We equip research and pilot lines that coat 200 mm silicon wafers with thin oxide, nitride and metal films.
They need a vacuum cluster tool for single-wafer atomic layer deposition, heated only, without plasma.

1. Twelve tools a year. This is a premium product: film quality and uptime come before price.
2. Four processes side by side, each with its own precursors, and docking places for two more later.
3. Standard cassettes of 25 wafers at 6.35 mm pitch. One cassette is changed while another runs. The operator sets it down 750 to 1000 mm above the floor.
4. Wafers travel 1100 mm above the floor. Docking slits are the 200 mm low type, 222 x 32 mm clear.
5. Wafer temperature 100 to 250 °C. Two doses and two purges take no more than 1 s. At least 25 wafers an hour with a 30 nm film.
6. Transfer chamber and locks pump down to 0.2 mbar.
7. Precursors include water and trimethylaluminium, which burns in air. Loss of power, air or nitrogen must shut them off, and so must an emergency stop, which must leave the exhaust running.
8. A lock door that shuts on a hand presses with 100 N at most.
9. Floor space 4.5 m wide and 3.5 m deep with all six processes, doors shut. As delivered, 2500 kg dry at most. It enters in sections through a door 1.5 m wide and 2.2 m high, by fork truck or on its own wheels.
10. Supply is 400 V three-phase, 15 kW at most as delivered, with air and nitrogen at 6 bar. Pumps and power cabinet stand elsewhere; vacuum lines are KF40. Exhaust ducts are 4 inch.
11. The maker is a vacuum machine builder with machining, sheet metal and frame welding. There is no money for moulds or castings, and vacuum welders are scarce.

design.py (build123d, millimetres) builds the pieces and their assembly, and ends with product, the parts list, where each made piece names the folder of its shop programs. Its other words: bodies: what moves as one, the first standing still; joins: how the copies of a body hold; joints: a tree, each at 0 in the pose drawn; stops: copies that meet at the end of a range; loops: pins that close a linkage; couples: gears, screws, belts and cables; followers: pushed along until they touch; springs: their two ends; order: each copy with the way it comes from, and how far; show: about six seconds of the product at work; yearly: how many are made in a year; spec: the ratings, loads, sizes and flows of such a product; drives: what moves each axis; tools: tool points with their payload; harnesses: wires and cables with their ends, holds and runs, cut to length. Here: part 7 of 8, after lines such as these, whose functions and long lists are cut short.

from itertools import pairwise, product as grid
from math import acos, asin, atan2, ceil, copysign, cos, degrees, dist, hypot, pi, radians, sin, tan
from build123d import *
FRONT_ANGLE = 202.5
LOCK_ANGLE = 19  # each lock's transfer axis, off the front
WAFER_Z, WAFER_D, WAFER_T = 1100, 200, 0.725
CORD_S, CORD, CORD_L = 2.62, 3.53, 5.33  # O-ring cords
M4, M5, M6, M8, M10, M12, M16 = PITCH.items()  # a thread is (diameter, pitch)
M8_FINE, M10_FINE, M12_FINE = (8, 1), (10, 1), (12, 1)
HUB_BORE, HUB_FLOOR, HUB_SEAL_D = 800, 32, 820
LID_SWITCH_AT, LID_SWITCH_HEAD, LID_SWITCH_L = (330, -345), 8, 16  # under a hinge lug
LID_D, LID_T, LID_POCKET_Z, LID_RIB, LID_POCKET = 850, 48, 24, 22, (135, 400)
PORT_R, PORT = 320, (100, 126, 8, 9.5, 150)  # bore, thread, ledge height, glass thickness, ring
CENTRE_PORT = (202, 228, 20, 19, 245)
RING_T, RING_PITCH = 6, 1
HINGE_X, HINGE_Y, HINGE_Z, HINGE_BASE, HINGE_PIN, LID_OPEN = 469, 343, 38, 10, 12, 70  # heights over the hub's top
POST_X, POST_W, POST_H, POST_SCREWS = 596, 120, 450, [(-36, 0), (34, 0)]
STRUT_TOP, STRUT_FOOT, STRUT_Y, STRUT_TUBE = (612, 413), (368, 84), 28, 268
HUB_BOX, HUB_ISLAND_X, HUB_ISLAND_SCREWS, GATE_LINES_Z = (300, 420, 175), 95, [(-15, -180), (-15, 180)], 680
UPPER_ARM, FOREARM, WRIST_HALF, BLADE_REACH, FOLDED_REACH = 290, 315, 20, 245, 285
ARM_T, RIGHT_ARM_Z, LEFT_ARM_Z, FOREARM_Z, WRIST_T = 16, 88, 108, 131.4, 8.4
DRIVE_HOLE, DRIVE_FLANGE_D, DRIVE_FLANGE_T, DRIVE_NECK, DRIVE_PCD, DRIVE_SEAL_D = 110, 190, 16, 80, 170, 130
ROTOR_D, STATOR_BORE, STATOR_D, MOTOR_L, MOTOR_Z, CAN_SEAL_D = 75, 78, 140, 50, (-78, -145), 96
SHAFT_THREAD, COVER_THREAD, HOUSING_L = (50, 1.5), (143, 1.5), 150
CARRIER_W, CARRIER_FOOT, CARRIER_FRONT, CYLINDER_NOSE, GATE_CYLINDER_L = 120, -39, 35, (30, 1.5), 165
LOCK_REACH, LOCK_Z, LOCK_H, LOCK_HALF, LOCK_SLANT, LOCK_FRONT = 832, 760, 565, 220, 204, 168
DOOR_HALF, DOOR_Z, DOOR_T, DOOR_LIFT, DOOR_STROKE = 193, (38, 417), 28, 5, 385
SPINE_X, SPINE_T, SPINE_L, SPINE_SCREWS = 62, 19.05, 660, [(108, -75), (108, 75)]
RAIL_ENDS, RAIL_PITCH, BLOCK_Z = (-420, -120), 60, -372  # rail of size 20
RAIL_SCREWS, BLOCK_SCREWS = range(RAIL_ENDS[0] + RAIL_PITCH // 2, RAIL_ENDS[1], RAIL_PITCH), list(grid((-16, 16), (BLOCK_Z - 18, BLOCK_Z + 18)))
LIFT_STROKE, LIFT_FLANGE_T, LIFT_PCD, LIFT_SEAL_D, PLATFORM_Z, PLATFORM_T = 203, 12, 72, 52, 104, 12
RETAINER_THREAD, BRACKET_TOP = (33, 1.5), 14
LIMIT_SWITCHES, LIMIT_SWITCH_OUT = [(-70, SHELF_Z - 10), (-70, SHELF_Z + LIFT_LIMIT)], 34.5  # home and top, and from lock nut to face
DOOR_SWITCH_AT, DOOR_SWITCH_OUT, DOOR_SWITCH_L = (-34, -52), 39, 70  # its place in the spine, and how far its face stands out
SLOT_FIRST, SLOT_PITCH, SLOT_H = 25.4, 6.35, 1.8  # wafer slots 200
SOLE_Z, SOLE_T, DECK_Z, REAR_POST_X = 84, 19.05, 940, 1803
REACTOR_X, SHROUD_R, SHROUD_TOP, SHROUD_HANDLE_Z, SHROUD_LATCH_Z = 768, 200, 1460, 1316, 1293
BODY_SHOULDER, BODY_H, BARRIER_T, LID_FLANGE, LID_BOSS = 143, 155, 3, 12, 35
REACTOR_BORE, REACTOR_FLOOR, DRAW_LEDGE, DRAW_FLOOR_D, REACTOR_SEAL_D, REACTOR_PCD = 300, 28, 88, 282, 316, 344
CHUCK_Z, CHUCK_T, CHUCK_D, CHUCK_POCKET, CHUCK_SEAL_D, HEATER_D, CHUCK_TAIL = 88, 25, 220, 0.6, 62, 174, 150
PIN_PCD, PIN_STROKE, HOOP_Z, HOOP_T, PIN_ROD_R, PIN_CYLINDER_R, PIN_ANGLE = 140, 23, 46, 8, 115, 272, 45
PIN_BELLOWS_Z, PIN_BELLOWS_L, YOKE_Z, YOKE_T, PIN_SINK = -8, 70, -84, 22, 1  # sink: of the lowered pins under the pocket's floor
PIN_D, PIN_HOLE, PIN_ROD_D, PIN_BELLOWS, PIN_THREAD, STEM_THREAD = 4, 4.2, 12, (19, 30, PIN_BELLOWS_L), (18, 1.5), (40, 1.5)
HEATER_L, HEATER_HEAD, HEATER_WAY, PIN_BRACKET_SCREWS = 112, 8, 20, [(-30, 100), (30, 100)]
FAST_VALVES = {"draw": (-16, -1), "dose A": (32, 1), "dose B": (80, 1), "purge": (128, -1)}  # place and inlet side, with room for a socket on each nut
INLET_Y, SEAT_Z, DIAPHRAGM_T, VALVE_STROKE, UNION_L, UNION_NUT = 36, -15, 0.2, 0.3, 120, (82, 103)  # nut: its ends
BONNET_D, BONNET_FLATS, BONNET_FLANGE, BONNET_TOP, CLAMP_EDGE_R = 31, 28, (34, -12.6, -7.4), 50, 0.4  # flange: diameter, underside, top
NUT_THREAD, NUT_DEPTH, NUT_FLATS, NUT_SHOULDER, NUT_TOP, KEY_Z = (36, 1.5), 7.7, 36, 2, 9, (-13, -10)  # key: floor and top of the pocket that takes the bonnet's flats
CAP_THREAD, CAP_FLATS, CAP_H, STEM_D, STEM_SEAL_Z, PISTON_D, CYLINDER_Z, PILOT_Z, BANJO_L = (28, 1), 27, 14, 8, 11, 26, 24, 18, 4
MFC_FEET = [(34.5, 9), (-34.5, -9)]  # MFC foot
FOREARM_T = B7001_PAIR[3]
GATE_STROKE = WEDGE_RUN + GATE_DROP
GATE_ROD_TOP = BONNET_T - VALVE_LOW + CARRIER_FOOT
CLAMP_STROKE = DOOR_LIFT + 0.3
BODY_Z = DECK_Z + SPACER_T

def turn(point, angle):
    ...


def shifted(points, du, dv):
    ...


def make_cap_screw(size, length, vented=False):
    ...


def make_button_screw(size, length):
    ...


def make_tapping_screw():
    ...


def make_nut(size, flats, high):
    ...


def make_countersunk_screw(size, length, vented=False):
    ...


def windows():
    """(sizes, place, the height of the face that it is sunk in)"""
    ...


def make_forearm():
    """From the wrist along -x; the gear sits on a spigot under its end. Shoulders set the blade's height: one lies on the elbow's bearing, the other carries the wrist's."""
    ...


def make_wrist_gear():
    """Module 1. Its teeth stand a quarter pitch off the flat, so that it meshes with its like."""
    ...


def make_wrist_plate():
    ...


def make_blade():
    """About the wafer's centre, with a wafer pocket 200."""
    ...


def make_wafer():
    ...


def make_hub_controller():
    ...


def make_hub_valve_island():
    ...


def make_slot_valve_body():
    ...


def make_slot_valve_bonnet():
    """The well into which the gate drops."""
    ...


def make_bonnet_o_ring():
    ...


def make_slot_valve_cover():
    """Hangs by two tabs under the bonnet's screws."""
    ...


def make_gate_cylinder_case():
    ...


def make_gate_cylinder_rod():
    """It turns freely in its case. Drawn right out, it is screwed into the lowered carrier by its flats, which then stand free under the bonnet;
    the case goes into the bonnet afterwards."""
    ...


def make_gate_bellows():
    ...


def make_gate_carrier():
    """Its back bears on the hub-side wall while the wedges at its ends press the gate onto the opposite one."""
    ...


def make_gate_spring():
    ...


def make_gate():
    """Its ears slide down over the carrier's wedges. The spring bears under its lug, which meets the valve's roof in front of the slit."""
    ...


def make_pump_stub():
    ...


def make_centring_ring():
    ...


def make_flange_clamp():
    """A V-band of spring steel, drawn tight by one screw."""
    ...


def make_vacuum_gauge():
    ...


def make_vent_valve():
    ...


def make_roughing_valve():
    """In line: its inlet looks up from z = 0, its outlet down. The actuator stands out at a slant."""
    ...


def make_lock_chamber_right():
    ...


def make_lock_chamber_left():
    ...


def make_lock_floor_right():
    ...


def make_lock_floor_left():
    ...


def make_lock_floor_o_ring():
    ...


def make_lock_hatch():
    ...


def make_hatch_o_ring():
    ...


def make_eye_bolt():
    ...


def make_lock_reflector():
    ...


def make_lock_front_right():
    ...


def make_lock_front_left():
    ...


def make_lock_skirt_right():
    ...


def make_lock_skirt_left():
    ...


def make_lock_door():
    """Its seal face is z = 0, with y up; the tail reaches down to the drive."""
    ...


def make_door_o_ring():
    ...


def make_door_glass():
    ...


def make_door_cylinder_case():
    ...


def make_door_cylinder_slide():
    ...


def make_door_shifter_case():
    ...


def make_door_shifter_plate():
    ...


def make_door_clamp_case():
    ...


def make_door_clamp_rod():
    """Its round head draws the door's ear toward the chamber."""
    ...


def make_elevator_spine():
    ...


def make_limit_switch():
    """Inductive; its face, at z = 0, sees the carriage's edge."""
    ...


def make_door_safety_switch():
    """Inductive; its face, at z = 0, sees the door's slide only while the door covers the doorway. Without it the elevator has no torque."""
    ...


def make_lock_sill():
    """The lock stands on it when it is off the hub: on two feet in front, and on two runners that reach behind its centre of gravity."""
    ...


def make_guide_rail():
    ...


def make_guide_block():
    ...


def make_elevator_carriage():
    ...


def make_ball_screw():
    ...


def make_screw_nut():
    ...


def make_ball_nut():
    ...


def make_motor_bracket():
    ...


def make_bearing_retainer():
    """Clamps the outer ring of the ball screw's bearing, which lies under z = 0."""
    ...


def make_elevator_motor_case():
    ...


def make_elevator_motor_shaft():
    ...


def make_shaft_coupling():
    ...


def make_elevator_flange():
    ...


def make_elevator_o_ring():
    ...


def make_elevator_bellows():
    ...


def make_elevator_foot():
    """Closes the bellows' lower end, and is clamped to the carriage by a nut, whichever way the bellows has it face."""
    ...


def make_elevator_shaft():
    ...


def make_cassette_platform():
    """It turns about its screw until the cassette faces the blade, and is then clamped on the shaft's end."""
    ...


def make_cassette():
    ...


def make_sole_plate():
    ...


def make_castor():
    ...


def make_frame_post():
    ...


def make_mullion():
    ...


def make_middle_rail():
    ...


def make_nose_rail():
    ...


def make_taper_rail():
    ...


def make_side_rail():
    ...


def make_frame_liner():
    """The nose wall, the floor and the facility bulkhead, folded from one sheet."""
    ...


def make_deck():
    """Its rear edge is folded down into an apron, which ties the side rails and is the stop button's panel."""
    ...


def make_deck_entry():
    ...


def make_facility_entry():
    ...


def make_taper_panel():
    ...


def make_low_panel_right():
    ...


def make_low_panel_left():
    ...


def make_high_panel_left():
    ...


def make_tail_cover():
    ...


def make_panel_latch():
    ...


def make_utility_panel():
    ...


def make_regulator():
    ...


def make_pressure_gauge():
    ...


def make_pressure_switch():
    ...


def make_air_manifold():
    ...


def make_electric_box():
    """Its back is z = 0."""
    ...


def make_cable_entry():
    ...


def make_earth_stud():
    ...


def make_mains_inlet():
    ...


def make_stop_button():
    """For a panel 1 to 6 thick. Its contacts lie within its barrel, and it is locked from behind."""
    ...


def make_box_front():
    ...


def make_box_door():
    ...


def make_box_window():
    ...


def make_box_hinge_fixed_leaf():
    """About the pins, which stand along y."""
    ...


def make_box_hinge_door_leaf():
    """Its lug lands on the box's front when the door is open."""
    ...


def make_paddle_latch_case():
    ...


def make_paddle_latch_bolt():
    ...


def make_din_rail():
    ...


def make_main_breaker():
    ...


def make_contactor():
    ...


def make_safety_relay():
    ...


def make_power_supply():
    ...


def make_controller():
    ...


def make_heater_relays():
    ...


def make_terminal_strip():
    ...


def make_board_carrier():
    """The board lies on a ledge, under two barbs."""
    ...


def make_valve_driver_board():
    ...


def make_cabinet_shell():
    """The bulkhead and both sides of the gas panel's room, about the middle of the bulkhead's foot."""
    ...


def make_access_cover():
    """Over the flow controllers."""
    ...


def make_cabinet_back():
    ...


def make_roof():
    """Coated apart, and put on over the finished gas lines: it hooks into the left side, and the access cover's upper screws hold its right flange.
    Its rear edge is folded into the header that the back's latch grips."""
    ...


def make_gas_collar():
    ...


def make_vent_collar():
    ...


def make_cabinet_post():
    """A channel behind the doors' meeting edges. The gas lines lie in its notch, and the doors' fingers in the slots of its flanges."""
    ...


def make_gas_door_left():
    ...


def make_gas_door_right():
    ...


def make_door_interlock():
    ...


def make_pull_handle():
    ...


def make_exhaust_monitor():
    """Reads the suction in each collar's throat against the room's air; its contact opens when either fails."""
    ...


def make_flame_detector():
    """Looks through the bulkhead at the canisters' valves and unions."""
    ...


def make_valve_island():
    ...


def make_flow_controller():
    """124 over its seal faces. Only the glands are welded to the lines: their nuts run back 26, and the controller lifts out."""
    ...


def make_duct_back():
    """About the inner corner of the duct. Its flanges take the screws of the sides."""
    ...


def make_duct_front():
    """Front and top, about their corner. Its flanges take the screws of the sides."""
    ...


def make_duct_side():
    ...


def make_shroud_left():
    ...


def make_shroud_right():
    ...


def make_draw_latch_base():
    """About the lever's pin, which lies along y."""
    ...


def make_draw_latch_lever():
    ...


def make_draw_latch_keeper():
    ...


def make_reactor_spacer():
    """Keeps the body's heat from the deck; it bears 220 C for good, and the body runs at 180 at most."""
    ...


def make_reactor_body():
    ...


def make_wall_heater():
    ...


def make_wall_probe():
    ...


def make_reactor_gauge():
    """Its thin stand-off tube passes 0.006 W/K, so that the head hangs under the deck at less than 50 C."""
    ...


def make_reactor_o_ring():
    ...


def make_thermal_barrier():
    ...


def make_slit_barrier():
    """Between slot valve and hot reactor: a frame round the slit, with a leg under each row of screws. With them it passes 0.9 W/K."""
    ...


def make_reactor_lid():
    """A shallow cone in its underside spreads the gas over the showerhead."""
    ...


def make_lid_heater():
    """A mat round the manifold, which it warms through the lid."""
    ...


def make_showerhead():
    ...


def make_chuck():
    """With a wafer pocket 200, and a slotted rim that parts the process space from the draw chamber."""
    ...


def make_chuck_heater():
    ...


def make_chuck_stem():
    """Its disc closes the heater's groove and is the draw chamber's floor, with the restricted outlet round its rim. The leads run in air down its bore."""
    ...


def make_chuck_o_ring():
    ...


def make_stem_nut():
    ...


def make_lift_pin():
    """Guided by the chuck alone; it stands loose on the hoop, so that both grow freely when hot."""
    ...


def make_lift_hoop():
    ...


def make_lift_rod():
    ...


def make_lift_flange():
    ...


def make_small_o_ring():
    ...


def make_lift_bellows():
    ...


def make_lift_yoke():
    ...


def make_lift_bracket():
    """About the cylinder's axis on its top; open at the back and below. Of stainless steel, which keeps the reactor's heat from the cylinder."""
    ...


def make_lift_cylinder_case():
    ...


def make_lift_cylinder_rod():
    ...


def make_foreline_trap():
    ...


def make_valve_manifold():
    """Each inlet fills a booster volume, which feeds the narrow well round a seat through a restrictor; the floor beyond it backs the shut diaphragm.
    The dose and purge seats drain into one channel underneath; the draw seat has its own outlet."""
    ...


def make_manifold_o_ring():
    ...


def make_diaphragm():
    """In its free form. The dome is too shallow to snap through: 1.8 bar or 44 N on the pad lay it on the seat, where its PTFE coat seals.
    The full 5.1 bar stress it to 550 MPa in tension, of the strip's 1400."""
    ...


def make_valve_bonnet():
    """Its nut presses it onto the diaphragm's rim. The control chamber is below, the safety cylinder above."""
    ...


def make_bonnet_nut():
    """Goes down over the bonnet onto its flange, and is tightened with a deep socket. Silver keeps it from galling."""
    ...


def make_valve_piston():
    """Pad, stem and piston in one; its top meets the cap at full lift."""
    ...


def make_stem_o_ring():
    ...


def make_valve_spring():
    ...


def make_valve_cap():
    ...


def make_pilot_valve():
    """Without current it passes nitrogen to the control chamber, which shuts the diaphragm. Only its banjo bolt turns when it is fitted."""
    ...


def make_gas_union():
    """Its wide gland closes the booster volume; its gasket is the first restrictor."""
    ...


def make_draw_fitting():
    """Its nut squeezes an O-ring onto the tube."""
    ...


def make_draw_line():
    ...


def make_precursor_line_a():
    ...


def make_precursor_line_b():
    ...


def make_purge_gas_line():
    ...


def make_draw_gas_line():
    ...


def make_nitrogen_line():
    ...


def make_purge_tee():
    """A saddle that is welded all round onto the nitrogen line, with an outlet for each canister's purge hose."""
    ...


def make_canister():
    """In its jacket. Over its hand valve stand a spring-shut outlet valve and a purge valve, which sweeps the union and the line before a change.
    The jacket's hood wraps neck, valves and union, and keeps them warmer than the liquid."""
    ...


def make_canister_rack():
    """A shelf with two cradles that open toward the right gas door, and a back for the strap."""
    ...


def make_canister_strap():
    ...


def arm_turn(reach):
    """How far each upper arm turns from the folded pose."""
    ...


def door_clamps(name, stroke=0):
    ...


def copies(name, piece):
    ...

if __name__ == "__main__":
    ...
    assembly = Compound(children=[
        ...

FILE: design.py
        *copies("Forearm", make_forearm()),  # Forearm
        *copies("Wrist gear", make_wrist_gear()),  # Wrist gear
        *copies("Wrist plate", make_wrist_plate()),  # Wrist plate
        *copies("Blade", make_blade()),  # Blade
        *copies("Wafer", make_wafer()),  # Wafer
        *copies("Hub controller", make_hub_controller()),  # Hub controller
        *copies("Hub valve island", make_hub_valve_island()),  # Hub valve island
        *copies("Slot valve body", make_slot_valve_body()),  # Slot valve body
        *copies("Slot valve bonnet", make_slot_valve_bonnet()),  # Slot valve bonnet
        *copies("Bonnet O-ring", make_bonnet_o_ring()),  # Bonnet O-ring
        *copies("Slot valve cover", make_slot_valve_cover()),  # Slot valve cover
        *copies("Gate cylinder case", make_gate_cylinder_case()),  # Gate cylinder case
        *copies("Gate cylinder rod", make_gate_cylinder_rod()),  # Gate cylinder rod
        *copies("Gate bellows", make_gate_bellows()),  # Gate bellows
        *copies("Gate carrier", make_gate_carrier()),  # Gate carrier
        *copies("Gate spring", make_gate_spring()),  # Gate spring
        *copies("Gate", make_gate()),  # Gate
        *copies("Pump stub", make_pump_stub()),  # Pump stub
        *copies("Centring ring", make_centring_ring()),  # Centring ring
        *copies("Flange clamp", make_flange_clamp()),  # Flange clamp
        *copies("Vacuum gauge", make_vacuum_gauge()),  # Vacuum gauge
        *copies("Vent valve", make_vent_valve()),  # Vent valve
        *copies("Roughing valve", make_roughing_valve()),  # Roughing valve
        *copies("Lock chamber right", make_lock_chamber_right()),  # Lock chamber right
        *copies("Lock chamber left", make_lock_chamber_left()),  # Lock chamber left
        *copies("Lock floor right", make_lock_floor_right()),  # Lock floor right
        *copies("Lock floor left", make_lock_floor_left()),  # Lock floor left
        *copies("Lock floor O-ring", make_lock_floor_o_ring()),  # Lock floor O-ring
        *copies("Lock hatch", make_lock_hatch()),  # Lock hatch
        *copies("Hatch O-ring", make_hatch_o_ring()),  # Hatch O-ring
        *copies("Eye bolt", make_eye_bolt()),  # Eye bolt
        *copies("Lock reflector", make_lock_reflector()),  # Lock reflector
        *copies("Lock front right", make_lock_front_right()),  # Lock front right
        *copies("Lock front left", make_lock_front_left()),  # Lock front left
        *copies("Lock skirt right", make_lock_skirt_right()),  # Lock skirt right
        *copies("Lock skirt left", make_lock_skirt_left()),  # Lock skirt left
        *copies("Lock door", make_lock_door()),  # Lock door
        *copies("Door O-ring", make_door_o_ring()),  # Door O-ring
        *copies("Door glass", make_door_glass()),  # Door glass
        *copies("Door cylinder case", make_door_cylinder_case()),  # Door cylinder case
        *copies("Door cylinder slide", make_door_cylinder_slide()),  # Door cylinder slide
        *copies("Door shifter case", make_door_shifter_case()),  # Door shifter case
        *copies("Door shifter plate", make_door_shifter_plate()),  # Door shifter plate
        *copies("Door clamp case", make_door_clamp_case()),  # Door clamp case
        *copies("Door clamp rod", make_door_clamp_rod()),  # Door clamp rod
        *copies("Elevator spine", make_elevator_spine()),  # Elevator spine
        *copies("Limit switch", make_limit_switch()),  # Limit switch
        *copies("Door safety switch", make_door_safety_switch()),  # Door safety switch
        *copies("Lock sill", make_lock_sill()),  # Lock sill
        *copies("Guide rail", make_guide_rail()),  # Guide rail
        *copies("Guide block", make_guide_block()),  # Guide block
        *copies("Elevator carriage", make_elevator_carriage()),  # Elevator carriage
        *copies("Ball screw", make_ball_screw()),  # Ball screw
        *copies("Screw nut", make_screw_nut()),  # Screw nut
        *copies("Ball nut", make_ball_nut()),  # Ball nut
        *copies("Motor bracket", make_motor_bracket()),  # Motor bracket
        *copies("Bearing retainer", make_bearing_retainer()),  # Bearing retainer
        *copies("Elevator motor case", make_elevator_motor_case()),  # Elevator motor case
        *copies("Elevator motor shaft", make_elevator_motor_shaft()),  # Elevator motor shaft
        *copies("Shaft coupling", make_shaft_coupling()),  # Shaft coupling
        *copies("Elevator flange", make_elevator_flange()),  # Elevator flange
        *copies("Elevator O-ring", make_elevator_o_ring()),  # Elevator O-ring
        *copies("Elevator bellows", make_elevator_bellows()),  # Elevator bellows
        *copies("Elevator foot", make_elevator_foot()),  # Elevator foot
        *copies("Elevator shaft", make_elevator_shaft()),  # Elevator shaft
        *copies("Cassette platform", make_cassette_platform()),  # Cassette platform
        *copies("Cassette", make_cassette()),  # Cassette
        *copies("Sole plate", make_sole_plate()),  # Sole plate
        *copies("Frame liner", make_frame_liner()),  # Frame liner
        *copies("Castor", make_castor()),  # Castor
        *copies("Frame post", make_frame_post()),  # Frame post
        *copies("Mullion", make_mullion()),  # Mullion
        *copies("Middle rail", make_middle_rail()),  # Middle rail
        *copies("Nose rail", make_nose_rail()),  # Nose rail
        *copies("Taper rail", make_taper_rail()),  # Taper rail
        *copies("Side rail", make_side_rail()),  # Side rail
        *copies("Deck", make_deck()),  # Deck
        *copies("Deck entry", make_deck_entry()),  # Deck entry
        *copies("Facility entry", make_facility_entry()),  # Facility entry
        *copies("Taper panel", make_taper_panel()),  # Taper panel
        *copies("Low panel right", make_low_panel_right()),  # Low panel right
        *copies("Low panel left", make_low_panel_left()),  # Low panel left
        *copies("High panel left", make_high_panel_left()),  # High panel left
        *copies("Tail cover", make_tail_cover()),  # Tail cover
        *copies("Panel latch", make_panel_latch()),  # Panel latch
        *copies("Utility panel", make_utility_panel()),  # Utility panel
        *copies("Regulator", make_regulator()),  # Regulator
        *copies("Pressure gauge", make_pressure_gauge()),  # Pressure gauge
        *copies("Pressure switch", make_pressure_switch()),  # Pressure switch
        *copies("Air manifold", make_air_manifold()),  # Air manifold
        *copies("Electric box", make_electric_box()),  # Electric box
        *copies("Box front", make_box_front()),  # Box front
        *copies("Box door", make_box_door()),  # Box door
        *copies("Box window", make_box_window()),  # Box window
        *copies("Box hinge fixed leaf", make_box_hinge_fixed_leaf()),  # Box hinge fixed leaf
        *copies("Box hinge door leaf", make_box_hinge_door_leaf()),  # Box hinge door leaf
        *copies("Paddle latch case", make_paddle_latch_case()),  # Paddle latch case
        *copies("Paddle latch bolt", make_paddle_latch_bolt()),  # Paddle latch bolt
        *copies("DIN rail", make_din_rail()),  # DIN rail
        *copies("Main breaker", make_main_breaker()),  # Main breaker
        *copies("Contactor", make_contactor()),  # Contactor
        *copies("Safety relay", make_safety_relay()),  # Safety relay
        *copies("Power supply", make_power_supply()),  # Power supply
        *copies("Controller", make_controller()),  # Controller
        *copies("Heater relays", make_heater_relays()),  # Heater relays
        *copies("Terminal strip", make_terminal_strip()),  # Terminal strip
        *copies("Board carrier", make_board_carrier()),  # Board carrier
        *copies("Valve driver board", make_valve_driver_board()),  # Valve driver board
        *copies("Cable entry", make_cable_entry()),  # Cable entry
        *copies("Earth stud", make_earth_stud()),  # Earth stud
        *copies("Mains inlet", make_mains_inlet()),  # Mains inlet
        *copies("Stop button", make_stop_button()),  # Stop button
        *copies("Cabinet shell", make_cabinet_shell()),  # Cabinet shell
        *copies("Access cover", make_access_cover()),  # Access cover
        *copies("Cabinet back", make_cabinet_back()),  # Cabinet back
        *copies("Roof", make_roof()),  # Roof
        *copies("Gas collar", make_gas_collar()),  # Gas collar
        *copies("Vent collar", make_vent_collar()),  # Vent collar
        *copies("Cabinet post", make_cabinet_post()),  # Cabinet post
        *copies("Gas door left", make_gas_door_left()),  # Gas door left
        *copies("Gas door right", make_gas_door_right()),  # Gas door right
        *copies("Door interlock", make_door_interlock()),  # Door interlock
        *copies("Pull handle", make_pull_handle()),  # Pull handle
        *copies("Exhaust monitor", make_exhaust_monitor()),  # Exhaust monitor
        *copies("Flame detector", make_flame_detector()),  # Flame detector
        *copies("Valve island", make_valve_island()),  # Valve island
        *copies("Flow controller", make_flow_controller()),  # Flow controller
        *copies("Duct back", make_duct_back()),  # Duct back
        *copies("Duct front", make_duct_front()),  # Duct front
        *copies("Duct side", make_duct_side()),  # Duct side
        *copies("Shroud left", make_shroud_left()),  # Shroud left
        *copies("Shroud right", make_shroud_right()),  # Shroud right
        *copies("Draw latch base", make_draw_latch_base()),  # Draw latch base
        *copies("Draw latch lever", make_draw_latch_lever()),  # Draw latch lever
        *copies("Draw latch keeper", make_draw_latch_keeper()),  # Draw latch keeper
        *copies("Reactor spacer", make_reactor_spacer()),  # Reactor spacer
        *copies("Reactor body", make_reactor_body()),  # Reactor body
        *copies("Wall heater", make_wall_heater()),  # Wall heater
        *copies("Wall probe", make_wall_probe()),  # Wall probe
        *copies("Reactor gauge", make_reactor_gauge()),  # Reactor gauge
        *copies("Reactor O-ring", make_reactor_o_ring()),  # Reactor O-ring
        *copies("Thermal barrier", make_thermal_barrier()),  # Thermal barrier
        *copies("Slit barrier", make_slit_barrier()),  # Slit barrier
        *copies("Reactor lid", make_reactor_lid()),  # Reactor lid
        *copies("Lid heater", make_lid_heater()),  # Lid heater
        *copies("Showerhead", make_showerhead()),  # Showerhead
        *copies("Chuck", make_chuck()),  # Chuck
        *copies("Chuck heater", make_chuck_heater()),  # Chuck heater
        *copies("Chuck stem", make_chuck_stem()),  # Chuck stem
        *copies("Chuck O-ring", make_chuck_o_ring()),  # Chuck O-ring
        *copies("Stem nut", make_stem_nut()),  # Stem nut
        *copies("Lift pin", make_lift_pin()),  # Lift pin
        *copies("Lift hoop", make_lift_hoop()),  # Lift hoop
        *copies("Lift rod", make_lift_rod()),  # Lift rod
        *copies("Lift flange", make_lift_flange()),  # Lift flange
        *copies("Small O-ring", make_small_o_ring()),  # Small O-ring
        *copies("Lift bellows", make_lift_bellows()),  # Lift bellows
        *copies("Lift yoke", make_lift_yoke()),  # Lift yoke
        *copies("Lift bracket", make_lift_bracket()),  # Lift bracket
        *copies("Lift cylinder case", make_lift_cylinder_case()),  # Lift cylinder case
        *copies("Lift cylinder rod", make_lift_cylinder_rod()),  # Lift cylinder rod
        *copies("Nose nut", make_nut(CYLINDER_NOSE[0], 41, 7)),  # Nose nut
        *copies("Foreline trap", make_foreline_trap()),  # Foreline trap
        *copies("Valve manifold", make_valve_manifold()),  # Valve manifold
        *copies("Manifold O-ring", make_manifold_o_ring()),  # Manifold O-ring
        *copies("Diaphragm", make_diaphragm()),  # Diaphragm
        *copies("Valve bonnet", make_valve_bonnet()),  # Valve bonnet
        *copies("Bonnet nut", make_bonnet_nut()),  # Bonnet nut
        *copies("Valve piston", make_valve_piston()),  # Valve piston
        *copies("Stem O-ring", make_stem_o_ring()),  # Stem O-ring
        *copies("Valve spring", make_valve_spring()),  # Valve spring
        *copies("Valve cap", make_valve_cap()),  # Valve cap
        *copies("Pilot valve", make_pilot_valve()),  # Pilot valve
        *copies("Gas union", make_gas_union()),  # Gas union
        *copies("Draw fitting", make_draw_fitting()),  # Draw fitting
        *copies("Draw line", make_draw_line()),  # Draw line
        *copies("Precursor line A", make_precursor_line_a()),  # Precursor line A
        *copies("Precursor line B", make_precursor_line_b()),  # Precursor line B
        *copies("Purge gas line", make_purge_gas_line()),  # Purge gas line
        *copies("Draw gas line", make_draw_gas_line()),  # Draw gas line
        *copies("Nitrogen line", make_nitrogen_line()),  # Nitrogen line
        *copies("Purge tee", make_purge_tee()),  # Purge tee
        *copies("Canister", make_canister()),  # Canister
        *copies("Canister rack", make_canister_rack()),  # Canister rack
        *copies("Canister strap", make_canister_strap()),  # Canister strap
        *copies("Button screw M4x8", make_button_screw(4, 8)),  # Button screw M4x8

        *copies("Button screw M5x8", make_button_screw(5, 8)),  # Button screw M5x8
        *copies("Tapping screw 4.2x9.5", make_tapping_screw()),  # Tapping screw 4.2x9.5
        *copies("Vented screw M4x16", make_cap_screw(4, 16, vented=True)),  # Vented screw M4x16
        *copies("Vented screw M5x5", make_cap_screw(5, 5, vented=True)),  # Vented screw M5x5
        *copies("Vented screw M8x16", make_cap_screw(8, 16, vented=True)),  # Vented screw M8x16
        *copies("Vented countersunk screw M4x12", make_countersunk_screw(4, 12, vented=True)),  # Vented countersunk screw M4x12
        *copies("Cap screw M5x12", make_cap_screw(5, 12)),  # Cap screw M5x12
        *copies("Cap screw M5x20", make_cap_screw(5, 20)),  # Cap screw M5x20
        *copies("Cap screw M6x16", make_cap_screw(6, 16)),  # Cap screw M6x16
        *copies("Cap screw M6x20", make_cap_screw(6, 20)),  # Cap screw M6x20
        *copies("Cap screw M6x30", make_cap_screw(6, 30)),  # Cap screw M6x30
        *copies("Cap screw M6x45", make_cap_screw(6, 45)),  # Cap screw M6x45
        *copies("Cap screw M6x110", make_cap_screw(6, 110)),  # Cap screw M6x110
        *copies("Cap screw M8x20", make_cap_screw(8, 20)),  # Cap screw M8x20
        *copies("Cap screw M8x25", make_cap_screw(8, 25)),  # Cap screw M8x25
        *copies("Cap screw M8x30", make_cap_screw(8, 30)),  # Cap screw M8x30
        *copies("Cap screw M8x40", make_cap_screw(8, 40)),  # Cap screw M8x40
        *copies("Cap screw M8x50", make_cap_screw(8, 50)),  # Cap screw M8x50
        *copies("Cap screw M10x30", make_cap_screw(10, 30)),  # Cap screw M10x30
        *copies("Cap screw M10x100", make_cap_screw(10, 100)),  # Cap screw M10x100
        *copies("Countersunk screw M6x20", make_countersunk_screw(6, 20)),  # Countersunk screw M6x20
        *copies("Nut M12", make_nut(12, 18, 10.8)),  # Nut M12
    ])


# ======== Product ========
ALU, STEEL, DC01 = "aluminium 6061-T6", "mild steel S235", "steel DC01"
SS304, SS316, FKM, FFKM = "stainless steel 304", "stainless steel 316L", "rubber FKM", "rubber FFKM"
WHITE, GREY_PAINT, BLACK = "#ececec paint", "#9ba2a5 paint", "black plastic"
GREY, LIGHT_GREY, DOOR_GREY, BLUE = (f"{colour} anodised aluminium" for colour in ("#9ba2a5", "#b4babd", "#8f8f8f", "#929dbb"))
DULL_STEEL, BRONZE_STEEL, STAINLESS, BARE = "#85807a stainless steel", "#a39483 stainless steel", "stainless steel", "aluminium"
TORQUE_MOTOR = "frameless torque motor 140 x 50 with encoder, 48 V 150 W, 8 N m"
VACUUM_GRADE = "440C with PFPE vacuum grease"
ARM_BEARING = f"matched pair of angular contact bearings 7001, 12 x 28 x 16, back to back, preloaded, {VACUUM_GRADE}"
GAS_SPRING = "locking tension gas spring 28/10, stroke 120, 2100 N"
GATE_CYLINDER = "air cylinder 40 x 75 with end lock and reed switches"
DOOR_CYLINDER = "guided rodless air cylinder 25 x 385 with lock, reed switches and a tee block"
DOOR_SHIFTER = "guided compact air cylinder 16 x 5"
DOOR_CLAMP = "screw-in pull clamp air cylinder 32 x 5.3, spring return, with swivel port"
PIN_CYLINDER = f"air cylinder 40 x {PIN_STROKE} for 150 C, with long non-rotating rod, ports in its front cap and reed switches"
LINEAR_GUIDE = "linear guide size 20, rail 300"
BALL_SCREW = "ball screw 16 x 5 with flange nut"
STEPPER = "stepper motor NEMA 23 with brake and encoder, 48 V 3 A, 1.9 N m"
PADDLE_LATCH = "flush paddle latch with lock and panel clip"
DRAW_LATCH = "over-centre draw latch, weld-on"


def thread(is_male, screw, start, end):
    """From start to end: points, or heights on the piece's z axis."""
    start, end = (p if isinstance(p, tuple) else (0, 0, p) for p in (start, end))
    return {"male": is_male, "d": screw[0], "pitch": screw[1], "from": start, "to": end}


def male(screw, start, end):
    return thread(True, screw, start, end)


def female(screw, start, end):
    return thread(False, screw, start, end)


def window_thread(port, at, top):
    return female((port[1], RING_PITCH), (*at, top), (*at, port[2] + port[3] - 2))


def made(material, finish, *threads, **more):
    return {"material": material, "finish": finish, **({"threads": threads} if threads else {}), **more}


def bought(name, finish, grams, *threads, **more):
    return {"bought": name, "finish": finish, "grams": grams, **({"threads": threads} if threads else {}), **more}


def standard(name):
    return {"bought": name, "finish": STAINLESS}


def seal(name, material=FKM):
    return {"bought": name, "material": material, "finish": "black rubber"}


def o_ring(d, cord=CORD, material=FKM):
    return seal(f"ORING {d - cord:g}x{cord:g}", material)


PIECES = {
    "Hub leg": made(STEEL, WHITE),
    "Hub front leg": made(STEEL, WHITE),
    "Hub rail": made(STEEL, WHITE),
    "Hub outrigger": made(STEEL, WHITE),
    "Fork tube": made(STEEL, WHITE),
    "Foot plate": made(STEEL, GREY_PAINT),
    "Stand top": made(STEEL, WHITE),
    "Levelling foot": bought("levelling foot M16 x 80, pad 50", STAINLESS, 260, male(M16, 22, 90)),
    "Skirt bracket": made(STEEL, WHITE),
    "Hub skirt right": made(DC01, WHITE),
    "Hub skirt left": made(DC01, WHITE),
    "Hub skirt side": made(DC01, WHITE),
    "Fork cover": made(DC01, WHITE),
    "Hub chamber": made(ALU, GREY),
    "Face blank": made(ALU, GREY),
    "Slit O-ring": seal("O-ring FKM 171 x 3.53"),
    "Face O-ring": seal("O-ring FKM 177 x 3.53"),
    "Hub lid O-ring": o_ring(HUB_SEAL_D, CORD_L),
    "Hub lid": made(ALU, LIGHT_GREY, *[window_thread(*window) for window in windows()]),
    "Port ring": made(SS304, DULL_STEEL, male((PORT[1], RING_PITCH), 0, LID_POCKET_Z - PORT[2] - PORT[3])),
    "Centre ring": made(SS304, DULL_STEEL, male((CENTRE_PORT[1], RING_PITCH), 0, LID_T - CENTRE_PORT[2] - CENTRE_PORT[3])),
    "Port glass": bought("borosilicate sight glass 124 x 9.5", "clear", 255, material="glass"),
    "Centre glass": bought("borosilicate sight glass 226 x 19", "clear", 1700, material="glass"),
    "Port O-ring": o_ring(PORT[0] + 12),
    "Centre O-ring": o_ring(CENTRE_PORT[0] + 12),
    "Wafer sensor": bought("retro-reflective optical sensor 24 V 0.5 W, with sealed window port M12", STAINLESS, 55, male(M12, 0, 12)),
    "Lid interlock": bought("inductive safety switch M12 with two channels, 24 V 0.5 W", STAINLESS, 30, male(M12, 0, -LID_SWITCH_L)),
    "Port reflector": bought("prism reflector 32, adhesive", DULL_STEEL, 15),
    "Lid handle": made(SS304, DULL_STEEL),
    "Hinge arm": made(SS304, DULL_STEEL),
    "Hinge block": made(ALU, LIGHT_GREY),
    "Hinge pin": standard("ISO2338 12x70"),
    "Lid post": made(ALU, GREY, female(M8, (STRUT_TOP[0] - POST_X, STRUT_Y - 4, STRUT_TOP[1]), (STRUT_TOP[0] - POST_X, STRUT_Y - 18, STRUT_TOP[1]))),
    "Lid bumper": bought("stop screw M10 with rubber tip and lock nut", STAINLESS, 50, male(M10, 0, -16)),
    "Strut anchor": made(SS304, STAINLESS, female(M8, (0, STRUT_Y - 4, STRUT_FOOT[1] - LID_T), (0, STRUT_Y - 18, STRUT_FOOT[1] - LID_T))),
    "Pivot screw": made(SS304, STAINLESS, male(M8, -8, -16)),
    "Gas spring tube": bought(GAS_SPRING, BLACK, 650),
    "Gas spring rod": bought(GAS_SPRING, "chrome", 180),
    "Drive flange": made(ALU, BARE),
    "Drive O-ring": o_ring(DRIVE_SEAL_D),
    "Can O-ring": o_ring(CAN_SEAL_D),
    "Vacuum can": made(SS316, STAINLESS),
    "Motor housing": made(ALU, BARE, female(COVER_THREAD, -HOUSING_L, 10 - HOUSING_L)),
    "Motor cover": made(ALU, BARE, male(COVER_THREAD, 0, 7.5)),
    "Torque motor stator": bought(TORQUE_MOTOR, "copper", 2900),
    "Torque motor rotor": bought(TORQUE_MOTOR, STAINLESS, 900),
    "Outer shaft": made(SS316, STAINLESS),
    "Shaft nut": bought("slotted lock nut KM10, M50 x 1.5", STAINLESS, 140, female(SHAFT_THREAD, 0, -11)),
    "Inner shaft": made(SS316, STAINLESS),
    "Rotor hub": made("stainless steel 17-4PH", STAINLESS),
    "Bearing 6010 inner": bought(f"ball bearing 6010, {VACUUM_GRADE}", STAINLESS, 100),
    "Bearing 6010 outer": bought(f"ball bearing 6010, {VACUUM_GRADE}", STAINLESS, 160),
    "Bearing 6804 inner": bought(f"ball bearing 6804, {VACUUM_GRADE}", STAINLESS, 7),
    "Bearing 6804 outer": bought(f"ball bearing 6804, {VACUUM_GRADE}", STAINLESS, 11),
    "Bearing 6001 inner": standard("BEARING 6001"),
    "Bearing 6001 outer": standard("BEARING 6001"),
    "Arm bearing inner": bought(ARM_BEARING, STAINLESS, 14),
    "Arm bearing outer": bought(ARM_BEARING, STAINLESS, 28),
    "Arm pivot": made(SS304, STAINLESS, male(M8, 0.5 - FOREARM_T, -FOREARM_T - 8)),
    "Upper arm left": made(ALU, BARE, female(M8, (UPPER_ARM, 0, FOREARM_Z - LEFT_ARM_Z), (UPPER_ARM, 0, FOREARM_Z - LEFT_ARM_Z - 14))),
    "Upper arm right": made(ALU, BARE, female(M8, (UPPER_ARM, 0, FOREARM_Z - RIGHT_ARM_Z), (UPPER_ARM, 0, FOREARM_Z - RIGHT_ARM_Z - 14))),
    "Forearm": made(ALU, BARE),
    "Wrist gear": made("stainless steel 440C", "#303030 stainless steel"),
    "Wrist plate": made(ALU, BARE, *[female(M8, (0, y, 0), (0, y, WRIST_T)) for y in (-WRIST_HALF, WRIST_HALF)]),
    "Blade": made("ceramic Al2O3", "white ceramic"),
    "Wafer": bought("silicon wafer 200 mm", "chrome", 53, prop=True),
    "Hub controller": bought("four-axis motion controller with drives, inputs, mains switch and fuse, 230 V 600 W", BLACK, 9000,
                             *[female(M5, (*p, HUB_BOX[2]), (*p, HUB_BOX[2] - 8)) for p in shifted(HUB_ISLAND_SCREWS, HUB_ISLAND_X, 0)]),
    "Hub valve island": bought("solenoid valve island with bus node, 20 stations, sealed 3.4 bar regulators for the doors, 24 V 20 W", BARE, 2300),
    "Slot valve body": made(ALU, DULL_STEEL),
    "Slot valve bonnet": made(SS316, DULL_STEEL),
    "Bonnet O-ring": seal("O-ring FKM 202 x 2.62"),
    "Slot valve cover": made(SS304, DULL_STEEL),
    "Gate cylinder case": bought(GATE_CYLINDER, BARE, 420, male(CYLINDER_NOSE, 0, 9)),
    "Gate cylinder rod": bought(GATE_CYLINDER, "chrome", 190, male(M10_FINE, GATE_ROD_TOP, GATE_ROD_TOP + 8)),
    "Gate bellows": made(SS316, STAINLESS),
    "Gate carrier": made(SS316, STAINLESS),
    "Gate spring": made(SS304, STAINLESS),
    "Gate": made(ALU, BARE),
    "Pump stub": made(ALU, BARE),
    "Centring ring": bought("KF40 centring ring with FKM O-ring", STAINLESS, 18),
    "Flange clamp": bought("KF40 V-band clamp of spring steel, with tightening screw", STAINLESS, 25, flexible=True),
    "Vacuum gauge": bought("diaphragm vacuum gauge 24 V 2 W, sealed port M12", STAINLESS, 320, male(M12, 0, 12)),
    "Vent valve": bought("soft-vent valve for nitrogen with orifice, 24 V 2 W, sealed port M12", STAINLESS, 240, male(M12, 0, 12)),
    "Roughing valve": bought("pneumatic inline valve KF40 with soft start and outlet screen, shut by spring", BARE, 1100),
    "Lock chamber right": made(ALU, GREY),
    "Lock chamber left": made(ALU, GREY),
    "Lock floor right": made(ALU, GREY),
    "Lock floor left": made(ALU, GREY),
    "Lock floor O-ring": seal("O-ring FKM 405 x 3.53"),
    "Lock hatch": made(ALU, GREY),
    "Hatch O-ring": seal("O-ring FKM 263 x 3.53"),
    "Eye bolt": bought("eye bolt DIN 580 M8", STAINLESS, 60, male(M8, 0, -13)),
    "Lock reflector": bought("prism reflector on a sealed window port M12 x 1", BLACK, 35, male(M12_FINE, 0, -8)),
    "Lock front right": made(DC01, GREY_PAINT),
    "Lock front left": made(DC01, GREY_PAINT),
    "Lock skirt right": made(DC01, GREY_PAINT),
    "Lock skirt left": made(DC01, GREY_PAINT),
    "Lock door": made(ALU, DOOR_GREY),
    "Door O-ring": seal("O-ring FKM 412 x 5.33"),
    "Door glass": bought("borosilicate pane 75 x 129 x 8", "clear", 170, material="glass"),
    "Door cylinder case": bought(DOOR_CYLINDER, BARE, 2100),
    "Door cylinder slide": bought(DOOR_CYLINDER, BARE, 450, *[female(M6, (52, y, 0), (41, y, 0)) for y in (-33, 33)]),
    "Door shifter case": bought(DOOR_SHIFTER, BARE, 420),
    "Door shifter plate": bought(DOOR_SHIFTER, STAINLESS, 210, *[female(M6, (0, y, 0), (0, y, -10)) for y in (-18, 18)]),
    "Door clamp case": bought(DOOR_CLAMP, BARE, 80, male(M12, 0, -12)),
    "Door clamp rod": bought(DOOR_CLAMP, STAINLESS, 40),
    "Elevator spine": made(ALU, BARE),
    "Limit switch": bought("inductive proximity switch M8 x 1 with lock nut, range 2 mm, 24 V 0.3 W", STAINLESS, 20, male(M8_FINE, 0, LIMIT_SWITCH_OUT)),
    "Door safety switch": bought("inductive safety switch M12 x 1 with two channels and lock nut, 24 V 0.5 W", STAINLESS, 45, male(M12_FINE, 0, DOOR_SWITCH_OUT + SPINE_T)),
    "Lock sill": made(SS304, DULL_STEEL),
    "Guide rail": bought(LINEAR_GUIDE, STAINLESS, 800),
    "Guide block": bought(LINEAR_GUIDE, STAINLESS, 300, *[female(M5, (-30, y, z - BLOCK_Z), (-21, y, z - BLOCK_Z)) for y, z in BLOCK_SCREWS]),
    "Elevator carriage": made(ALU, BARE),
    "Ball screw": bought(BALL_SCREW, STAINLESS, 620, male(M12_FINE, -8, -14)),
    "Screw nut": bought("slotted lock nut KM1, M12 x 1", STAINLESS, 7, female(M12_FINE, 0, -4)),
    "Ball nut": bought(BALL_SCREW, STAINLESS, 190),
    "Motor bracket": made(ALU, BARE, female(RETAINER_THREAD, BRACKET_TOP, 4)),
    "Bearing retainer": made(SS304, STAINLESS, male(RETAINER_THREAD, 6.5, BRACKET_TOP)),
    "Elevator motor case": bought(STEPPER, BLACK, 1500),
    "Elevator motor shaft": bought(STEPPER, STAINLESS, 54),
    "Shaft coupling": bought("bellows coupling 8 to 10 with slit clamp hubs and their screws", BARE, 35),
    "Elevator flange": made(SS316, STAINLESS),
    "Elevator O-ring": o_ring(LIFT_SEAL_D),
    "Elevator bellows": made(SS316, STAINLESS),
    "Elevator foot": made(SS316, STAINLESS, male(M12, -14, -33)),
    "Elevator shaft": made(SS316, STAINLESS),
    "Cassette platform": made(ALU, BARE),
    "Cassette": bought("cassette for 25 wafers of 200 mm, PEEK", BLACK, 650, prop=True),
    "Sole plate": made(STEEL, WHITE),
    "Frame liner": made(DC01, WHITE),
    "Castor": bought("levelling castor, wheel 50, stem M12, 250 kg", "dark grey paint", 850, male(M12, SOLE_Z, SOLE_Z + 18)),
    "Frame post": made(STEEL, WHITE),
    "Mullion": made(STEEL, WHITE),
    "Middle rail": made(STEEL, WHITE),
    "Nose rail": made(STEEL, WHITE),
    "Taper rail": made(STEEL, WHITE),
    "Side rail": made(STEEL, WHITE),
    "Deck": made(STEEL, GREY_PAINT),
    "Deck entry": bought("split cable entry strip 275 with five gripping grommets, with panel clip", BLACK, 95),
    "Facility entry": bought("split cable entry strip 265 with four gripping grommets, with panel clip", BLACK, 90),
    "Taper panel": made(DC01, WHITE),
    "Low panel right": made(DC01, WHITE),
    "Low panel left": made(DC01, WHITE),
    "High panel left": made(DC01, WHITE),
    "Tail cover": made(DC01, WHITE),
    "Panel latch": bought("flush quarter-turn cam latch, hole 50, with spring clip", "blackened steel", 110),
    "Utility panel": made(SS304, DULL_STEEL),
    "Regulator": bought("stainless panel pressure regulator with filter, 0 to 7 bar, with outlet gland, second inlet-side port and panel clip", "dark grey plastic", 380, material=SS316),
    "Pressure gauge": bought("panel pressure gauge 63, 0 to 10 bar, with panel clip", STAINLESS, 160),
    "Pressure switch": bought("pressure switch 24 V, with panel clip", "white plastic", 120),
    "Air manifold": bought("six-way push-in air manifold, with panel clip", STAINLESS, 260),
    "Electric box": made(DC01, WHITE),
    "Box front": made(DC01, WHITE),
    "Box door": made(DC01, WHITE),
    "Box window": made("acrylic", "black plastic"),
    "Box hinge fixed leaf": bought("weld-on lift-off hinge 310, leaf with pins", DULL_STEEL, 110, material=SS304),
    "Box hinge door leaf": bought("weld-on lift-off hinge 310, leaf with sockets and stop", DULL_STEEL, 110, material=SS304),
    "Paddle latch case": bought(PADDLE_LATCH, DULL_STEEL, 330),
    "Paddle latch bolt": bought(PADDLE_LATCH, STAINLESS, 60),
    "DIN rail": bought("DIN rail 35 x 7.5, 630 long", "zinc steel", 200),
    "Main breaker": bought("four-pole isolating circuit breaker 400 V 16 A, DIN clip and screwed end stops", "light grey plastic", 480),
    "Contactor": bought("four-pole contactor 400 V 18 A, coil 24 V, DIN clip", "dark grey plastic", 380),
    "Safety relay": bought("safety relay 24 V 2 W, DIN clip", "yellow plastic", 200),
    "Power supply": bought("power supply 230 V to 24 V 240 W, DIN clip and screwed end stops", BARE, 900),
    "Controller": bought("modular PLC with thermocouple and valve cards, 24 V 20 W, DIN clip and screwed end stops", "dark grey plastic", 1300),
    "Heater relays": bought("eight-zone solid-state relay with heat sink, 8 A fuses and neutral and earth terminals, 230 V 10 A, DIN clip and screwed end stops", BLACK, 1500),
    "Terminal strip": bought("two-level terminal strip with jumpers, 2 A fuses and type K terminals, 68 ways, DIN clip and screwed end stops", "grey plastic", 450),
    "Board carrier": bought("carrier for a board 90 x 70, DIN clip", "green plastic", 45, material="PA6"),
    "Valve driver board": made("FR4", "green plastic"),
    "Cable entry": bought("split cable entry strip 394 with five gripping grommets, with panel clip", BLACK, 110),
    "Earth stud": bought("weld-on earth stud M6 with three nuts and toothed lock washers", STAINLESS, 14, material=SS304),
    "Mains inlet": bought("panel plug M40, five poles, 400 V 32 A, with panel clip", STAINLESS, 160),
    "Stop button": bought("one-piece latching emergency stop button 22, two breaking contacts, 24 V, with panel clip", "red plastic", 70),
    "Cabinet shell": made(DC01, WHITE),
    "Access cover": made(DC01, WHITE),
    "Cabinet back": made(DC01, WHITE),
    "Roof": made(DC01, WHITE),
    "Gas collar": made(SS304, DULL_STEEL),
    "Vent collar": made(STEEL, WHITE),
    "Cabinet post": made(DC01, WHITE),
    "Gas door left": made(DC01, WHITE),
    "Gas door right": made(DC01, WHITE),
    "Door interlock": bought("tongue safety switch with guard lock, locked by spring, 24 V 4 W, with panel clip", BLACK, 160),
    "Pull handle": made(SS304, DULL_STEEL),
    "Exhaust monitor": bought("two-channel differential pressure monitor with alarm contact, 24 V 3 W, with panel clip", "grey plastic", 440),
    "Flame detector": bought("ultraviolet flame detector with breaking contact, 24 V 1 W, with panel clip", STAINLESS, 150),
    "Valve island": bought("solenoid valve island with bus node, 8 stations, with a separately fed nitrogen zone and 4.1 bar regulator for the fast valves, 24 V 8 W", BARE, 900, *[female(M4, (x, y, 0), (x, y, -10)) for x, y in grid((-24, 24), (-44, 44))]),
    "Flow controller": bought("mass flow controller, nitrogen 2 slm, face seal 1/4 with weld glands, 24 V 4 W", STAINLESS, 950, *[female(M4, (*p, 0), (*p, 8)) for p in MFC_FEET], material=SS316),
    "Duct back": made(DC01, WHITE),
    "Duct front": made(DC01, WHITE),
    "Duct side": made(DC01, WHITE),
    "Shroud left": made(DC01, WHITE),
    "Shroud right": made(DC01, WHITE),
    "Draw latch base": bought(DRAW_LATCH, BRONZE_STEEL, 16, material=SS304),
    "Draw latch lever": bought(DRAW_LATCH, BRONZE_STEEL, 25),
    "Draw latch keeper": bought("draw latch keeper, weld-on", BRONZE_STEEL, 15, material=SS304),
    "Reactor spacer": made("PPS-GF40", "black plastic"),
    "Reactor body": made(ALU, BLUE, female(PIN_THREAD, (*turn((PIN_ROD_R, 0), PIN_ANGLE), 0), (*turn((PIN_ROD_R, 0), PIN_ANGLE), REACTOR_FLOOR))),
    "Wall heater": bought("cartridge heater 10 x 100 with M12 bush, 230 V 400 W, with thermal fuse", STAINLESS, 70, male(M12_FINE, HEATER_L - 12, HEATER_L)),
    "Wall probe": bought("type K thermocouple probe M6 with grip and screw terminals", BLACK, 40, male(M6, 0, -12)),
    "Reactor gauge": bought("diaphragm vacuum gauge 24 V 2 W on a welded stand-off tube 80 for walls to 200 C, metal-sealed port M12", STAINLESS, 340, male(M12, 0, 12)),
    "Reactor O-ring": o_ring(REACTOR_SEAL_D, material=FFKM),
    "Thermal barrier": made("PEEK", "#b8b0a0 plastic"),
    "Slit barrier": made("PEEK", "#85807a plastic"),
    "Reactor lid": made(ALU, BLUE),
    "Lid heater": bought("self-adhesive silicone heater mat 230 V 300 W with thermocouple and thermal fuse", "#b5502f rubber", 90),
    "Showerhead": made(ALU, BARE),
    "Chuck": made(ALU, BARE),
    "Chuck heater": bought("formed tubular heater 230 V 1500 W with thermocouple and cut-out sensor, mineral-insulated, for brazing in", STAINLESS, 210, material=SS316),
    "Chuck stem": made(ALU, BARE, male(STEM_THREAD, -CHUCK_Z - 14, 2 - CHUCK_Z)),
    "Chuck O-ring": seal("O-ring FFKM 58 x 3.53, to 325 C", FFKM),
    "Stem nut": bought("slotted lock nut KM8, M40 x 1.5", STAINLESS, 85, female(STEM_THREAD, 0, -9)),
    "Lift pin": made("ceramic Al2O3", "white ceramic"),
    "Lift hoop": made(SS316, STAINLESS),
    "Lift rod": made(SS316, STAINLESS),
    "Lift flange": made(SS316, STAINLESS, male(PIN_THREAD, 0, 12)),
    "Small O-ring": o_ring(24, CORD_S, FFKM),
    "Lift bellows": made(SS316, STAINLESS),
    "Lift yoke": made(ALU, BARE),
    "Lift bracket": made(SS304, "#66686e stainless steel"),
    "Lift cylinder case": bought(PIN_CYLINDER, DOOR_GREY, 950, male(CYLINDER_NOSE, -10, -21)),
    "Lift cylinder rod": bought(PIN_CYLINDER, "chrome", 740, female(M6, YOKE_Z - BODY_SHOULDER, YOKE_Z - BODY_SHOULDER + 12)),
    "Nose nut": bought("cylinder nose nut M30 x 1.5", STAINLESS, 40, female(CYLINDER_NOSE, 0, 7)),
    "Foreline trap": bought("inline foreline trap KF40 with stainless gauze", STAINLESS, 2800),
    "Valve manifold": made(SS316, STAINLESS, *[female(NUT_THREAD, (x, 0, 0), (x, 0, -NUT_DEPTH)) for x, _ in FAST_VALVES.values()]),
    "Manifold O-ring": seal("O-ring FFKM 101.3 x 2.62", FFKM),
    "Diaphragm": made("stainless spring steel 301", STAINLESS, flexible=True),
    "Valve bonnet": made(SS316, STAINLESS, female(CAP_THREAD, BONNET_TOP, BONNET_TOP - 8.5)),
    "Bonnet nut": made(SS304, STAINLESS, male(NUT_THREAD, BONNET_FLANGE[2], -0.4)),
    "Valve piston": made("stainless steel 17-4PH", STAINLESS),
    "Stem O-ring": o_ring(6.8, 1.8, FFKM),
    "Valve spring": made(SS304, STAINLESS),
    "Valve cap": made(SS316, STAINLESS, male(CAP_THREAD, BONNET_TOP, BONNET_TOP - 7)),
    "Pilot valve": bought("three-way solenoid pilot, normally open, 24 V 2 W, 1 ms, for 220 C, with banjo bolt M5", BLACK, 35, male(M5, 0, -BANJO_L)),
    "Gas union": bought("face seal 1/4 union with weld glands 1/4 and 1/2 and orifice gasket, 316L", STAINLESS, 95, material=SS316),
    "Draw fitting": bought("bored-through O-ring tube fitting 6.35, M12 x 1", STAINLESS, 36, male(M12_FINE, 0, -10)),
    "Draw line": made(SS316, STAINLESS),
    "Precursor line A": made(SS316, STAINLESS),
    "Precursor line B": made(SS316, STAINLESS),
    "Purge gas line": made(SS316, STAINLESS),
    "Draw gas line": made(SS316, STAINLESS),
    "Nitrogen line": made(SS316, STAINLESS),
    "Purge tee": bought("weld-on twin branch for tube 9.525 with two face seal 1/4 male outlets, 316L", STAINLESS, 130, material=SS316),
    "Canister": bought("precursor canister 1.2 l with hand valve, air-opened outlet and purge valves, check valve and face seal union with weld gland, in a heater jacket with removable heated valve hood, 230 V 150 W with thermostat and thermal fuse", STAINLESS, 3250, material=SS316),
    "Canister rack": made(SS304, STAINLESS),
    "Canister strap": bought("webbing strap 25 with cam buckle", "black fabric", 60, material="fabric", flexible=True),
    "Button screw M4x8": standard("ISO7380 M4x8"),
    "Button screw M5x8": standard("ISO7380 M5x8"),
    "Tapping screw 4.2x9.5": standard("TAPPING 4.2x9.5"),
    "Vented screw M4x16": bought("vented socket cap screw M4 x 16, A4, vacuum cleaned", STAINLESS, 2, male(M4, 0, -16)),
    "Vented screw M5x5": bought("vented socket cap screw M5 x 5, A4, vacuum cleaned", STAINLESS, 2, male(M5, 0, -5)),
    "Vented screw M8x16": bought("vented socket cap screw M8 x 16, A4-80, vacuum cleaned", STAINLESS, 12, male(M8, 0, -16)),
    "Vented countersunk screw M4x12": bought("vented countersunk socket screw M4 x 12, A4, vacuum cleaned", STAINLESS, 1.4, male(M4, -2.5, -12)),
    "Cap screw M5x12": standard("ISO4762 M5x12"),
    "Cap screw M5x20": standard("ISO4762 M5x20"),
    "Cap screw M6x16": standard("ISO4762 M6x16"),
    "Cap screw M6x20": standard("ISO4762 M6x20"),
    "Cap screw M6x30": standard("ISO4762 M6x30"),
    "Cap screw M6x45": standard("ISO4762 M6x45"),
    "Cap screw M6x110": standard("ISO4762 M6x110"),
    "Cap screw M8x20": standard("ISO4762 M8x20"),
    "Cap screw M8x25": standard("ISO4762 M8x25"),
    "Cap screw M8x30": standard("ISO4762 M8x30"),
    "Cap screw M8x40": standard("ISO4762 M8x40"),
    "Cap screw M8x50": standard("ISO4762 M8x50"),
    "Cap screw M10x30": standard("ISO4762 M10x30"),
    "Cap screw M10x100": standard("ISO4762 M10x100"),
    "Countersunk screw M6x20": standard("ISO10642 M6x20"),
    "Nut M12": standard("ISO4032 M12"),
}
for piece_name, entry in PIECES.items():
    if "bought" not in entry:
        entry["folder"] = piece_name.lower().replace(" ", "_")


def robot_at(heading, reach=FOLDED_REACH):
    """The joint values that put the wafer's centre at that radius and heading."""
    return {"swing": round(heading + arm_turn(reach), 3), "reach": round(2 * arm_turn(reach), 3)}


RIGHT_LOCK = FRONT_ANGLE + LOCK_ANGLE - 360
TOP_SLOT = round(WAFER_Z + WAFER_T / 2 - LOCK_Z - PLATFORM_Z - PLATFORM_T - SLOT_FIRST - 24 * SLOT_PITCH, 2)
PINS_TOUCH = round(WAFER_Z - BODY_Z - CHUCK_Z - CHUCK_T + CHUCK_POCKET + PIN_SINK, 2)
SHOW = [
    ({**door_clamps("right lock", CLAMP_STROKE), **door_clamps("left lock", CLAMP_STROKE)}, 0.1),
    ({"right lock door seat": DOOR_LIFT, "left lock door seat": DOOR_LIFT}, 0.1),
    ({"right lock door": DOOR_STROKE, "left lock door": DOOR_STROKE, "hub lid": LID_OPEN}, 0.7),
    ({**robot_at(RIGHT_LOCK), "right lock door": 0, "left lock door": 0}, 0.7),
    ({"right lock door seat": 0, "left lock door seat": 0, **door_clamps("right lock"), **door_clamps("left lock")}, 0.1),
    ({"right lock gate": GATE_STROKE, "right lock elevator": TOP_SLOT}, 0.3),
    ({**robot_at(RIGHT_LOCK, LOCK_REACH), "left lock elevator": LIFT_STROKE}, 0.6),
    (robot_at(RIGHT_LOCK), 0.6),
    ({**robot_at(0), "right lock gate": 0, "module 1 gate": GATE_STROKE}, 0.6),
    (robot_at(0, REACTOR_X), 0.6),
    ({"module 1 pins": PINS_TOUCH}, 0.2),
    ({"module 1 pins": 0}, 0.2),
    ({**robot_at(0), "left lock elevator": 0}, 0.6),
    ({"module 1 gate": 0, "right lock elevator": 0, "hub lid": 0}, 0.7),
    ({"module 2 dose A valve": VALVE_STROKE, "module 2 draw valve": VALVE_STROKE}, 0.1),
    ({"module 2 dose A valve": 0, "module 2 draw valve": 0, "module 2 purge valve": VALVE_STROKE}, 0.1),
    ({"module 2 purge valve": 0}, 0.1),
]
